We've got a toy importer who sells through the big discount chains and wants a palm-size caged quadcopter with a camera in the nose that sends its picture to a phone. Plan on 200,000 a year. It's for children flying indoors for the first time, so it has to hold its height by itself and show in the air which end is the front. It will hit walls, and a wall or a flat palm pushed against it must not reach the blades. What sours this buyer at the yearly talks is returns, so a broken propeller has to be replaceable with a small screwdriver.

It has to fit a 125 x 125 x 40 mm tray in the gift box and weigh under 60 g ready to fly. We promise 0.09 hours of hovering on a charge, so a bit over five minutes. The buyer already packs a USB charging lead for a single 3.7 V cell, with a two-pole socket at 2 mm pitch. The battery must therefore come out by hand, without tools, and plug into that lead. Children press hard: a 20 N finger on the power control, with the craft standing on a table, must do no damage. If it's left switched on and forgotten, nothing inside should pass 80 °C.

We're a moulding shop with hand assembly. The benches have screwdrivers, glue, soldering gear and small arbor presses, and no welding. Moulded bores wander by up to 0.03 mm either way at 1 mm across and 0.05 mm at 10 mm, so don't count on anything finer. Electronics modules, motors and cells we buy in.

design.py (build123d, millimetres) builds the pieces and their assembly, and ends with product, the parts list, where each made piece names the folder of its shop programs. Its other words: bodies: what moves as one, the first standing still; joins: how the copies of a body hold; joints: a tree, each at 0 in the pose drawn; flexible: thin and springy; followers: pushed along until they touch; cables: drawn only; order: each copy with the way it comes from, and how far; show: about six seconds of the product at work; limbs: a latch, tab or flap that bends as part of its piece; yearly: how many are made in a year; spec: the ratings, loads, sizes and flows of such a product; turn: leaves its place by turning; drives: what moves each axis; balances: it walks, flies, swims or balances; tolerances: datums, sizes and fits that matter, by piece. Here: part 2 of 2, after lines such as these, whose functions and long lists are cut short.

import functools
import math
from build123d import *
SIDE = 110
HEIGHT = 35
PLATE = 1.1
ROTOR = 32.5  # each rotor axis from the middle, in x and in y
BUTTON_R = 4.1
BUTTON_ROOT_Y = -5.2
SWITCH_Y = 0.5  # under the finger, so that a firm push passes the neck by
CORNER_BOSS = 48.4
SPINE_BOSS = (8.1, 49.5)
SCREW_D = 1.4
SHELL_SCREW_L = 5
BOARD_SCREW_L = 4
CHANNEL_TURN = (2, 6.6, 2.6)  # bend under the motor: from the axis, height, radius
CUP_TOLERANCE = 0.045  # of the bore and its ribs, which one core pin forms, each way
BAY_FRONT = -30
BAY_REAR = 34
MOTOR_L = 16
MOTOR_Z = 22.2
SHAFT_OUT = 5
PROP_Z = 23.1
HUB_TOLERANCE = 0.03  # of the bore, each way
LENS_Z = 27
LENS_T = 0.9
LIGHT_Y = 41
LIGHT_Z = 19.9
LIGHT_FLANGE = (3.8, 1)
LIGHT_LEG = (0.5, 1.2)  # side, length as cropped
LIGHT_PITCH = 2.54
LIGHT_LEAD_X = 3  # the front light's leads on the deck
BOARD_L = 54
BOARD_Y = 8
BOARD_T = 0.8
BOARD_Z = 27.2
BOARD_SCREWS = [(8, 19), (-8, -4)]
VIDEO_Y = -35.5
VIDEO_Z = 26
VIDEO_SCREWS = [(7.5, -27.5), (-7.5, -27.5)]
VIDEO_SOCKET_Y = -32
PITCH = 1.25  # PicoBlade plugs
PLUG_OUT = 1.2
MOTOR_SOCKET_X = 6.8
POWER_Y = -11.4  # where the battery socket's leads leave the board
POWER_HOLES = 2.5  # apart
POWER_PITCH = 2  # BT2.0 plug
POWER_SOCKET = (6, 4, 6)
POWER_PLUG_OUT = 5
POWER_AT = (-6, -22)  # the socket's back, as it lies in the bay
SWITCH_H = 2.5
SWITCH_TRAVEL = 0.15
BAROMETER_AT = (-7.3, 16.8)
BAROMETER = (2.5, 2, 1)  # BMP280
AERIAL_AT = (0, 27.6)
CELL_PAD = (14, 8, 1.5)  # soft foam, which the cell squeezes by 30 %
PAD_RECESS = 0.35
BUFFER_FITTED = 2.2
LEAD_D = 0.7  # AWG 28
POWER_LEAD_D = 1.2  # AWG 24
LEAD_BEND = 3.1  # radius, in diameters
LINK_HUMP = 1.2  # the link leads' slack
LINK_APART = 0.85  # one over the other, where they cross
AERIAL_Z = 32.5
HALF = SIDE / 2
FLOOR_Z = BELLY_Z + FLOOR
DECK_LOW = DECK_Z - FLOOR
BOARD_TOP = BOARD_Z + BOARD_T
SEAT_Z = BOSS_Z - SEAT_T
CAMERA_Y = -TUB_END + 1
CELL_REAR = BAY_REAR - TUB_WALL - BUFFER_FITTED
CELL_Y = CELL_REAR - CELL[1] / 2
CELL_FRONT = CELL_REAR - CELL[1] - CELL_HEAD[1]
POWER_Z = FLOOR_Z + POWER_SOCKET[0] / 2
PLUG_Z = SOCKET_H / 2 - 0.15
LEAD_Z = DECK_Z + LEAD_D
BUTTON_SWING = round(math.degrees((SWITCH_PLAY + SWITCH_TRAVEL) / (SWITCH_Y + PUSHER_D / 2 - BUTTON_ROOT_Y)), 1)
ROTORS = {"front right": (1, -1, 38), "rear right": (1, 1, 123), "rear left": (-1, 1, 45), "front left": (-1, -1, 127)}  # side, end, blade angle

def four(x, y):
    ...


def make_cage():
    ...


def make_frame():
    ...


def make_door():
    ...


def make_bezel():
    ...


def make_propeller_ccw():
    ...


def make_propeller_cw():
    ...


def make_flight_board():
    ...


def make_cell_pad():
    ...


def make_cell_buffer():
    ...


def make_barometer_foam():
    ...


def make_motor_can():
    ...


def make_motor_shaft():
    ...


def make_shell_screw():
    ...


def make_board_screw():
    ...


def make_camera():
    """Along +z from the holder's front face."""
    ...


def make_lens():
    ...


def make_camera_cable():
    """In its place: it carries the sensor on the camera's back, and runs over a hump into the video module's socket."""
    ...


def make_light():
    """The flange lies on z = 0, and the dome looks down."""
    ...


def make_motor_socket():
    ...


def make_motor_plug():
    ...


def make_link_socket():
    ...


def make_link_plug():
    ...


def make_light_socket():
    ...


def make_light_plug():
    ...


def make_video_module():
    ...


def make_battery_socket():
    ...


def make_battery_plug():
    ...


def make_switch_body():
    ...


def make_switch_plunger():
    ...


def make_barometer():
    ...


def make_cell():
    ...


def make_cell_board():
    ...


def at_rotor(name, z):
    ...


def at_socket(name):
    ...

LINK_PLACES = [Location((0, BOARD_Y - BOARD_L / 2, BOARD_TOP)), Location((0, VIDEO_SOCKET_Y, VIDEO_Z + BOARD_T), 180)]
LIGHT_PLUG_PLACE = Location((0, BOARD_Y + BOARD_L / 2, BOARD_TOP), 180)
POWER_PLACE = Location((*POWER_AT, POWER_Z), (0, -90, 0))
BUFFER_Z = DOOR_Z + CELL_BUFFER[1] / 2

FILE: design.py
BUFFER_PLACES = [Location((0, CELL_FRONT - BUFFER_FITTED, BUFFER_Z), (-90, 0, 0)), Location((0, CELL_REAR + BUFFER_FITTED, BUFFER_Z), (90, 0, 0)),
                 Location((0, POWER_AT[1], DECK_LOW), (180, 0, 0))]
CLOCKWISE, ANTICLOCKWISE = ("front right", "rear left"), ("rear right", "front left")

if __name__ == "__main__":
    can, shaft, socket, plug = make_motor_can(), make_motor_shaft(), make_motor_socket(), make_motor_plug()
    shell_screw, board_screw = make_shell_screw(), make_board_screw()
    link_socket, link_plug, light, buffer = make_link_socket(), make_link_plug(), make_light(), make_cell_buffer()
    assembly = Compound(children=[
        Location() * make_frame(),  # Frame-1
        Location() * make_cage(),  # Cage-1
        Location() * make_door(),  # Battery door-1
        Location() * make_bezel(),  # Camera bezel-1
        *[at_rotor(name, MOTOR_Z) * can for name in CLOCKWISE],  # Motor can
        *[at_rotor(name, MOTOR_Z) * shaft for name in CLOCKWISE],  # Motor shaft
        *[at_rotor(name, MOTOR_Z) * can for name in ANTICLOCKWISE],  # Reverse motor can
        *[at_rotor(name, MOTOR_Z) * shaft for name in ANTICLOCKWISE],  # Reverse motor shaft
        *[at_rotor(name, PROP_Z) * make_propeller_cw() for name in CLOCKWISE],  # Propeller CW
        *[at_rotor(name, PROP_Z) * make_propeller_ccw() for name in ANTICLOCKWISE],  # Propeller CCW
        Location((0, CAMERA_Y, LENS_Z), (90, 0, 0)) * make_camera(),  # Camera-1
        Location((0, LENS_T - HALF, LENS_Z), (90, 0, 0)) * make_lens(),  # Lens-1
        Location() * make_camera_cable(),  # Camera cable-1
        Location((0, VIDEO_Y, VIDEO_Z)) * make_video_module(),  # Video module-1
        Location((0, 0, BOARD_Z)) * make_flight_board(),  # Flight board-1
        *[at_socket(name) * socket for name in ROTORS],  # Motor socket
        *[at_socket(name) * plug for name in ROTORS],  # Motor plug
        *[place * link_socket for place in LINK_PLACES],  # Link socket
        *[place * link_plug for place in LINK_PLACES],  # Link plug
        LIGHT_PLUG_PLACE * make_light_socket(),  # Light socket-1
        LIGHT_PLUG_PLACE * make_light_plug(),  # Light plug-1
        Location((0, -LIGHT_Y, LIGHT_Z)) * light,  # Front light-1
        Location((0, LIGHT_Y, LIGHT_Z)) * light,  # Rear light-1
        Location((0, SWITCH_Y, BOARD_TOP)) * make_switch_body(),  # Switch body-1
        Location((0, SWITCH_Y, BOARD_TOP)) * make_switch_plunger(),  # Switch plunger-1
        Location((*BAROMETER_AT, BOARD_TOP)) * make_barometer(),  # Barometer-1
        Location((*BAROMETER_AT, BOARD_TOP + BAROMETER[2])) * make_barometer_foam(),  # Barometer foam-1
        POWER_PLACE * make_battery_socket(),  # Battery socket-1
        POWER_PLACE * make_battery_plug(),  # Battery plug-1
        Location((0, CELL_Y, FLOOR_Z)) * make_cell(),  # Cell-1
        Location((0, CELL_Y, FLOOR_Z)) * make_cell_board(),  # Cell protection-1
        Location((0, CELL_Y, DECK_LOW + PAD_RECESS - CELL_PAD[2])) * make_cell_pad(),  # Cell pad-1
        *[place * buffer for place in BUFFER_PLACES],  # Cell buffer
        *[Location((x, y, SEAT_Z), (180, 0, 0)) * shell_screw for x, y in four(CORNER_BOSS, CORNER_BOSS) + four(*SPINE_BOSS)],  # Shell screw
        *[Location((x, y, BOARD_TOP)) * board_screw for x, y in BOARD_SCREWS],  # Board screw
        *[Location((x, y, VIDEO_Z + BOARD_T)) * board_screw for x, y in VIDEO_SCREWS],  # Board screw
    ])


def laid(corners, d):
    """A lead of this diameter along the corners, bent round each of them."""
    corners = [Vector(c) for c in corners]
    ways = [(b - a).normalized() for a, b in zip(corners, corners[1:])]
    points = [(corners[0], ways[0])]
    for corner, before, after in zip(corners[1:], ways, ways[1:]):
        half = math.radians(before.get_angle(after)) / 2
        radius = LEAD_BEND * d
        reach, sag = radius * math.tan(half), radius / math.cos(half) - radius
        points += [(corner - before * reach, before), (corner + (after - before).normalized() * sag, (before + after).normalized()), (corner + after * reach, after)]
    points.append((corners[-1], ways[-1]))
    return [["frame", list(p), list(way)] for p, way in points]


def motor_lead(name, side):
    """From the motor's cap up the cup, along the channel under its clips, under the board, where its slack lies, and round into its plug."""
    sx, sy, _ = ROTORS[name]
    x, z, r = CHANNEL_TURN
    apart, bend, high = side * (LEAD_D / 2 + 0.03), r - 0.42, BOARD_TOP + PLUG_Z
    in_arm = [(x - bend, z, 0, -1), (x, z - bend, 1, 0), (x + bend, z, 0, 1), (x + bend + 0.05, z + 5, 0.02, 1), (6.7, 16.8, 0.7, 0.75), (12, 19.45, 1, 0.2), (20, 20.15, 1, 0.03),
              (24, 20.3, 1, 0.1), (28, 22.6, 1, 0.75), (32, LEAD_Z, 1, 0)]
    half = math.sqrt(0.5)
    way = [((ROTOR - half * (u - apart), ROTOR - half * (u + apart), w), (-half * du, -half * du, dw)) for u, w, du, dw in in_arm]
    loop, end, pin = 2.8 + apart, BOARD_L / 2 + sy * BOARD_Y + PLUG_OUT, MOTOR_SOCKET_X - side * PITCH / 2
    cx, cy = ROTOR - half * (32 + 2.8), ROTOR - half * (32 - 2.8)
    way += [((cx, cy - loop, LEAD_Z), (-1, 0, 0)), ((cx - loop, cy, LEAD_Z), (0, 1, 0)), ((cx - loop, end - 7, LEAD_Z), (0, 1, 0)), ((pin, end, LEAD_Z), (0, 1, 0)),
            ((pin, end + (high - LEAD_Z) / 2, (high + LEAD_Z) / 2), (0, 0, 1)), ((pin, end, high), (0, -1, 0))]
    return [["frame", [sx * p[0], sy * p[1], p[2]], [sx * d[0], sy * d[1], d[2]]] for p, d in way]


def link_lead(pole):
    """From this pole of the flight board over a hump to the same pole of the video module. The headers face each other, so the outer leads cross."""
    y0, z0, y1, z1 = BOARD_Y - BOARD_L / 2 - PLUG_OUT, BOARD_TOP + PLUG_Z, VIDEO_SOCKET_Y + PLUG_OUT, VIDEO_Z + BOARD_T + PLUG_Z
    side = pole - 2
    x, top = side * PITCH, z0 + LINK_HUMP - side * LINK_APART
    return [["frame", [x, y0, z0], [0, -1, 0]], ["frame", [0, (y0 + y1) / 2 + 0.5, top], [-3 * x / (y0 - y1), -1, 0]], ["frame", [-x, y1, z1], [0, -1, 0]]]


def light_lead(end, side):
    """From the plug down to the rear light, or round under the board and along the deck to the front one."""
    pin, back, high = (side - 2 * end) * PITCH / 2, BOARD_Y + BOARD_L / 2 + PLUG_OUT, BOARD_TOP + PLUG_Z
    leg, leg_z, run = side * LIGHT_PITCH / 2, LIGHT_Z + LIGHT_FLANGE[1] + LIGHT_LEG[1], LIGHT_LEAD_X + side * (LEAD_D / 2 + 0.03)
    if end > 0:
        return laid([(pin, back, high), (pin, LIGHT_Y, high), (leg, LIGHT_Y, LEAD_Z), (leg, LIGHT_Y, leg_z)], LEAD_D)
    turn = back + (high - LEAD_Z) / 2
    return laid([(pin, back, high), (pin, turn, high), (run, turn, LEAD_Z), (run, BAY_FRONT, LEAD_Z), (leg, 4 - LIGHT_Y, LEAD_Z), (leg, -LIGHT_Y, LEAD_Z), (leg, -LIGHT_Y, leg_z)], LEAD_D)


def cell_lead(side):
    """From the cell's head, past the wall before it, into the plug."""
    grip, z = POWER_AT[0] + POWER_SOCKET[2] + POWER_PLUG_OUT, POWER_Z - side * POWER_PITCH / 2
    x = grip + LEAD_BEND * POWER_LEAD_D + 0.1
    return laid([(x, CELL_FRONT, z), (x, POWER_AT[1], z), (grip, POWER_AT[1], z)], POWER_LEAD_D)


def socket_lead(side):
    """From the socket round a loop and up through the deck into the board: socket and plug lift out of the bay to be pulled apart."""
    x, z, hole = POWER_AT[0] - LEAD_BEND * POWER_LEAD_D - 0.1, POWER_Z - side * POWER_PITCH / 2, side * POWER_HOLES / 2
    return laid([(*POWER_AT, z), (x, POWER_AT[1], z), (x, POWER_Y, z), (hole, POWER_Y, z), (hole, POWER_Y, BOARD_Z)], POWER_LEAD_D)


def copies(name, count):
    return [f"{name}-{k + 1}" for k in range(count)]


MOTOR = "coreless motor 7 x 16, shaft 1, 3.7 V, 17000 rpm/V, 0.6 ohm, 2 A, "
MOTOR_CW, MOTOR_CCW = MOTOR + "clockwise, red plus and blue minus", MOTOR + "anticlockwise, white plus and black minus"
CAMERA = "camera head 8 x 8, 720p, with lens and flat cable"
PACK = "lithium polymer pouch cell 752035, 3.7 V, 400 mAh, 25 C, with 10 A protection board and thermistor"
SWITCH = "tactile switch PTS810, 4.2 x 3.2 x 2.5, surface mount, 1.6 N"
BLACK, BLUE = "#232325 plastic", "#8fe3f0 plastic"
PROPELLERS, CANS, SHAFTS = ([f"{name}-{k}" for k in (1, 2) for name in hands] for hands in (
    ("Propeller CW", "Propeller CCW"), ("Motor can", "Reverse motor can"), ("Motor shaft", "Reverse motor shaft")))
LEAD_COLOURS = [("blue", "red"), ("white", "black")] * 2  # on the outer and the inner pin: plus is pole 1 of every plug
TURNS = {name: -1 if name in CLOCKWISE else 1 for name in ROTORS}
UP, DOWN = [0, 0, 1], [0, 0, -1]

product = {
    "name": "Caged mini quadcopter",
    "yearly": 200000,
    "pieces": {
        "Frame": {"folder": "frame", "material": "ABS", "finish": BLACK},
        "Cage": {"folder": "cage", "material": "ABS", "finish": BLACK},
        "Battery door": {"folder": "battery_door", "material": "ABS", "finish": BLACK},
        "Camera bezel": {"folder": "camera_bezel", "material": "ABS", "finish": BLACK},
        "Propeller CW": {"folder": "propeller_cw", "material": "PP", "finish": BLUE},
        "Propeller CCW": {"folder": "propeller_ccw", "material": "PP", "finish": BLUE},
        "Flight board": {"folder": "flight_board", "material": "FR4", "finish": "green"},
        "Cell pad": {"folder": "cell_pad", "material": "foam", "finish": "black foam"},
        "Cell buffer": {"folder": "cell_buffer", "material": "foam", "finish": "black foam"},
        "Barometer foam": {"folder": "barometer_foam", "material": "foam", "finish": "black foam"},
        "Motor can": {"bought": MOTOR_CW, "material": "steel, nickel plated", "finish": "nickel", "grams": 2.5},
        "Motor shaft": {"bought": MOTOR_CW, "material": "stainless steel", "finish": "steel", "grams": 0.15},
        "Reverse motor can": {"bought": MOTOR_CCW, "material": "steel, nickel plated", "finish": "nickel", "grams": 2.5},
        "Reverse motor shaft": {"bought": MOTOR_CCW, "material": "stainless steel", "finish": "steel", "grams": 0.15},
        "Camera": {"bought": CAMERA, "material": "PC", "finish": "black plastic", "grams": 0.5},
        "Lens": {"bought": CAMERA, "material": "glass", "finish": "#2f4238 plastic", "grams": 0.07},
        "Camera cable": {"bought": CAMERA, "material": "flexible circuit board, copper on polyimide", "finish": "orange plastic", "grams": 0.03, "flexible": True},
        "Video module": {"bought": "Wi-Fi video module 2.4 GHz, 720p, 5 V 0.9 W", "material": "FR4", "finish": "#17407a plastic", "grams": 1.4},
        "Front light": {"bought": "LED 3 mm, blue, diffused, 3 V 20 mA", "material": "epoxy, tinned steel legs", "finish": "#4d8dff plastic", "grams": 0.1},
        "Rear light": {"bought": "LED 3 mm, red, diffused, 2 V 20 mA", "material": "epoxy, tinned steel legs", "finish": "#e0301e plastic", "grams": 0.1},
        "Motor socket": {"bought": "PicoBlade 53048-0210 right-angle header, 2 poles, 2 A", "material": "PA66, tinned brass pins", "finish": "white plastic", "grams": 0.08},
        "Motor plug": {"bought": "PicoBlade 51021-0200 plug, 2 poles, 2 A", "material": "PA66, tinned bronze contacts", "finish": "white plastic", "grams": 0.04},
        "Link socket": {"bought": "PicoBlade 53048-0310 right-angle header, 3 poles, 1 A", "material": "PA66, tinned brass pins", "finish": "white plastic", "grams": 0.1},
        "Link plug": {"bought": "PicoBlade 51021-0300 plug, 3 poles, 1 A", "material": "PA66, tinned bronze contacts", "finish": "white plastic", "grams": 0.05},
        "Light socket": {"bought": "PicoBlade 53048-0410 right-angle header, 4 poles, 1 A", "material": "PA66, tinned brass pins", "finish": "white plastic", "grams": 0.12},
        "Light plug": {"bought": "PicoBlade 51021-0400 plug, 4 poles, 1 A", "material": "PA66, tinned bronze contacts", "finish": "white plastic", "grams": 0.06},
        "Switch body": {"bought": SWITCH, "material": "PA6, tinned brass terminals", "finish": "steel", "grams": 0.05},
        "Switch plunger": {"bought": SWITCH, "material": "PA6", "finish": "black plastic", "grams": 0.01},
        "Barometer": {"bought": "BMP280 pressure sensor, 3 V", "material": "steel lid, gold pads", "finish": "steel", "grams": 0.01},
        "Battery socket": {"bought": "BT2.0 socket on 30 mm leads, 2 poles, 9 A", "material": "PA66, gilded brass pins", "finish": "white plastic", "grams": 0.2},
        "Battery plug": {"bought": "BT2.0 plug, 2 poles, 9 A", "material": "PA66, gilded brass contacts", "finish": "white plastic", "grams": 0.2},
        "Cell": {"bought": PACK, "material": "foil pouch, lithium polymer", "finish": "silver foil", "grams": 10},
        "Cell protection": {"bought": PACK, "material": "circuit board under polyimide tape", "finish": "yellow tape", "grams": 0.5},
        "Shell screw": {"bought": f"TAPPING {SCREW_D}x{SHELL_SCREW_L}"},
        "Board screw": {"bought": f"TAPPING {SCREW_D}x{BOARD_SCREW_L}"},
    },
    "tolerances": {
        "Frame": {"features": [{"at": [x, y, MOTOR_Z - MOTOR_L / 2], "size": [-CUP_TOLERANCE, CUP_TOLERANCE]} for x, y in four(ROTOR, ROTOR)]},
        **{name: {"features": [{"at": [0, 0, SHAFT_OUT / 2], "size": [-HUB_TOLERANCE, HUB_TOLERANCE]}]} for name in ("Propeller CW", "Propeller CCW")},
    },
    "bodies": {"frame": ["Frame-1"], **{name + " rotor": [SHAFTS[k], PROPELLERS[k]] for k, name in enumerate(ROTORS)}, "plunger": ["Switch plunger-1"]},
    "joins": [
        *[[can, "Frame-1", "press"] for can in CANS],
        *[[propeller, shaft, "press"] for propeller, shaft in zip(PROPELLERS, SHAFTS)],
        *[[part, "Flight board-1", "solder"] for part in [*copies("Motor socket", 4), "Link socket-1", "Light socket-1", "Switch body-1", "Barometer-1"]],
        ["Link socket-2", "Video module-1", "solder"],  # as bought
        # The plugs are pushed in by hand, and hold by their friction locks and contacts
        *[[plug, socket, "press"] for kind, count in (("Motor", 4), ("Link", 2), ("Light", 1), ("Battery", 1)) for plug, socket in zip(copies(kind + " plug", count), copies(kind + " socket", count))],
        ["Camera cable-1", "Video module-1", "press"],
        ["Camera cable-1", "Camera-1", "glue"],  # as bought
        ["Cell protection-1", "Cell-1", "solder"],  # as bought: the tabs are spot-welded and taped over
        ["Lens-1", "Camera-1", "glue"],  # as bought: screwed in, focused and locked with glue
        ["Camera-1", "Camera bezel-1", "glue"],
        ["Barometer foam-1", "Barometer-1", "glue"],  # open-cell foam, on two dots of glue clear of the sensor's vent
        *[[part, "Frame-1", "glue"] for part in ["Cell pad-1", *copies("Cell buffer", 3), "Front light-1", "Rear light-1"]],
        ["Battery door-1", "Frame-1", "snap"],
    ],
    "joints": [
        *[{"name": name, "type": "hinge", "on": "frame", "moves": name + " rotor", "at": [sx * ROTOR, sy * ROTOR, MOTOR_Z], "axis": UP} for name, (sx, sy, _) in ROTORS.items()],
        {"name": "switch", "type": "slide", "on": "frame", "moves": "plunger", "at": [0, SWITCH_Y, BOARD_TOP + SWITCH_H], "axis": DOWN, "range": [0, SWITCH_TRAVEL]},
    ],
    "limbs": [{"name": "power button", "of": "Cage-1", "box": [[-BUTTON_R - 0.3, BUTTON_ROOT_Y, BOARD_TOP], [BUTTON_R + 0.3, BUTTON_R + 0.3, HEIGHT + 1]],
               "at": [0, BUTTON_ROOT_Y, HEIGHT - PLATE / 2], "axis": [-1, 0, 0], "range": [0, BUTTON_SWING]}],
    "followers": [{"joint": "switch", "between": ["Switch plunger-1", "power button"], "toward": -1}],
    # 0.55 mN m an ampere; cell, leads and plug have 0.07 ohm. Hovering: 29100 rpm, 0.69 mN m, 1.3 A at 75 % duty. Full throttle on a cell at 3.7 V:
    # 3.2 V at the board, 34500 rpm, 1.8 A and 74 g of lift in all (69 g at 3.5 V). The controller reads each motor's shunt and holds it to 2 A,
    # which is 36000 rpm and 82 g on a fresh cell; a motor that takes 2 A at under half duty for 0.1 s stands still, and all four are cut.
    "drives": [{"joint": name, "by": [CANS[k], SHAFTS[k]], "rated": 0.0007, "peak": 0.0011, "speed": 36000 * 6} for k, name in enumerate(ROTORS)],
    "balances": True,  # it flies
    # Rails
    #   VBAT   the cell, 3.7 V, 4.3 A hovering and 8.5 A at most: BT2.0 plug and socket, red and black leads, J1; it is charged outside the craft
    #   VSW    VBAT through Q5, 0.4 A: the power button closes Q5 and the controller holds it, until a second press,
    #          or two minutes with the rotors still, which keeps the video module under about 70 C
    #   +5V    step-up converter U6 from VSW, 5.1 V, 0.23 A, down to 2.5 V at the board
    #   +3V0   regulator U5 from +5V, 3.0 V, 40 mA: controller U1, motion sensor U2, radio U3, barometer U4
    # Loads
    #   four motors   VBAT on pole 1 of J2 to J5, low-side switches Q1 to Q4 (20 A), shunts R21 to R24; two motors of each hand; no brakes, encoders or fans
    #   video module  +5V, ground and one serial line on poles 1, 2 and 3 of J6 and of its own header, by the three link leads; the camera hangs on it by its flat cable
    #   two lights    blue from +5V and red from +3V0, 8 mA each, by four leads at J8
    #   stop          with Q5 open the controller is dead, and the gate resistors hold all four motors off
    "cables": [
        *[{"d": LEAD_D, "finish": colour + " pvc", "through": motor_lead(name, side)} for name, pair in zip(ROTORS, LEAD_COLOURS) for side, colour in zip((-1, 1), pair)],
        *[{"d": POWER_LEAD_D, "finish": colour + " silicone", "through": lead(side)} for lead in (cell_lead, socket_lead) for side, colour in ((-1, "red"), (1, "black"))],
        *[{"d": LEAD_D, "finish": colour + " pvc", "through": link_lead(pole)} for pole, colour in ((1, "red"), (2, "black"), (3, "yellow"))],
        *[{"d": LEAD_D, "finish": colour + " pvc", "through": light_lead(end, side)} for end in (-1, 1) for side, colour in ((-1, "black"), (1, "red"))],
        # Quarter-wave aerials of the radio and of the video module: their far ends are free
        {"d": LEAD_D, "finish": "grey pvc", "through": laid([(*AERIAL_AT, BOARD_TOP), (*AERIAL_AT, AERIAL_Z), (5, AERIAL_AT[1] + 25, AERIAL_Z)], LEAD_D)},
        {"d": LEAD_D, "finish": "grey pvc", "through": laid([(-7, VIDEO_Y - 9, VIDEO_Z + BOARD_T), (-7, VIDEO_Y - 9, AERIAL_Z), (-7, VIDEO_Y + 17, AERIAL_Z)], LEAD_D)},
    ],
    "order": [
        {"put": ["Frame-1"]},
        *[{"put": [can, shaft], "from": UP, "travel": 25} for can, shaft in zip(CANS, SHAFTS)],
        {"put": ["Front light-1", "Rear light-1"], "from": UP, "travel": 15},
        # The flat cable is plugged in on the bench; camera and module then go in together
        {"group": "video", "steps": [
            {"put": ["Video module-1"]},
            {"put": ["Link socket-2"], "from": UP, "travel": 5},
            {"put": ["Link plug-2"], "from": [0, 1, 0], "travel": 3.5},
            {"put": ["Camera-1", "Lens-1", "Camera cable-1"], "from": [0, -1, 0], "travel": 10},
            {"put": ["Camera bezel-1"], "from": [0, -1, 0], "travel": 10}]},
        {"put": ["@video"], "from": UP, "travel": 15},
        {"put": ["Board screw-3", "Board screw-4"], "from": UP, "travel": 15},
        {"group": "board", "steps": [
            {"put": ["Flight board-1"]},
            {"put": ["Barometer-1"], "from": UP, "travel": 5},
            {"put": ["Switch body-1", "Switch plunger-1"], "from": UP, "travel": 5},
            {"put": [*copies("Motor socket", 4), "Link socket-1", "Light socket-1"], "from": UP, "travel": 5},
            {"put": ["Barometer foam-1"], "from": UP, "travel": 5}]},
        {"put": ["@board"], "from": UP, "travel": 12},  # the battery socket hangs from it through the deck's front opening
        {"put": ["Board screw-1", "Board screw-2"], "from": UP, "travel": 10},
        {"put": ["Motor plug-1", "Motor plug-4", "Link plug-1"], "path": [[0, -3.5, 0], [0, 0, 10]]},
        {"put": ["Motor plug-2", "Motor plug-3", "Light plug-1"], "path": [[0, 3.5, 0], [0, 0, 10]]},
        {"put": PROPELLERS, "from": UP, "travel": 10},
        {"put": ["Cage-1"], "from": UP, "travel": 20},
        {"put": copies("Shell screw", 8), "from": DOWN, "travel": 15},
        {"put": ["Cell pad-1", *copies("Cell buffer", 3)], "from": DOWN, "travel": 15},
        {"group": "plugged pair", "steps": [{"put": ["Battery socket-1"]}, {"put": ["Battery plug-1"], "from": [1, 0, 0], "travel": 5}]},
        {"put": ["@plugged pair"], "from": DOWN, "travel": 15},
        {"put": ["Cell-1", "Cell protection-1"], "from": DOWN, "travel": 15},
        {"put": ["Battery door-1"], "turn": {"at": [0, BAY_REAR, FLOOR_Z], "axis": [1, 0, 0], "angle": 14}, "path": [[0, -1.6, -0.35], [0, 0, -10]]},
    ],
    "show": [
        {"move": {"power button": BUTTON_SWING}, "seconds": 0.5},
        {"move": {"power button": 0}, "light": True, "seconds": 0.5},
        {"move": {name: 360 * turn for name, turn in TURNS.items()}, "seconds": 1.5, "steady": True},
        {"move": {name: 2880 * turn for name, turn in TURNS.items()}, "seconds": 3.5, "steady": True},
    ],
    "spec": {"size": [SIDE, SIDE, HEIGHT], "grams": 48, "volts": 3.7, "watts": 15, "run_hours": 0.09,
             "loads": [{"on": "Cage-1", "newtons": 20, "way": DOWN, "at": [0, 0, HEIGHT]}]},  # a firm finger on the button, with the craft on a table
}
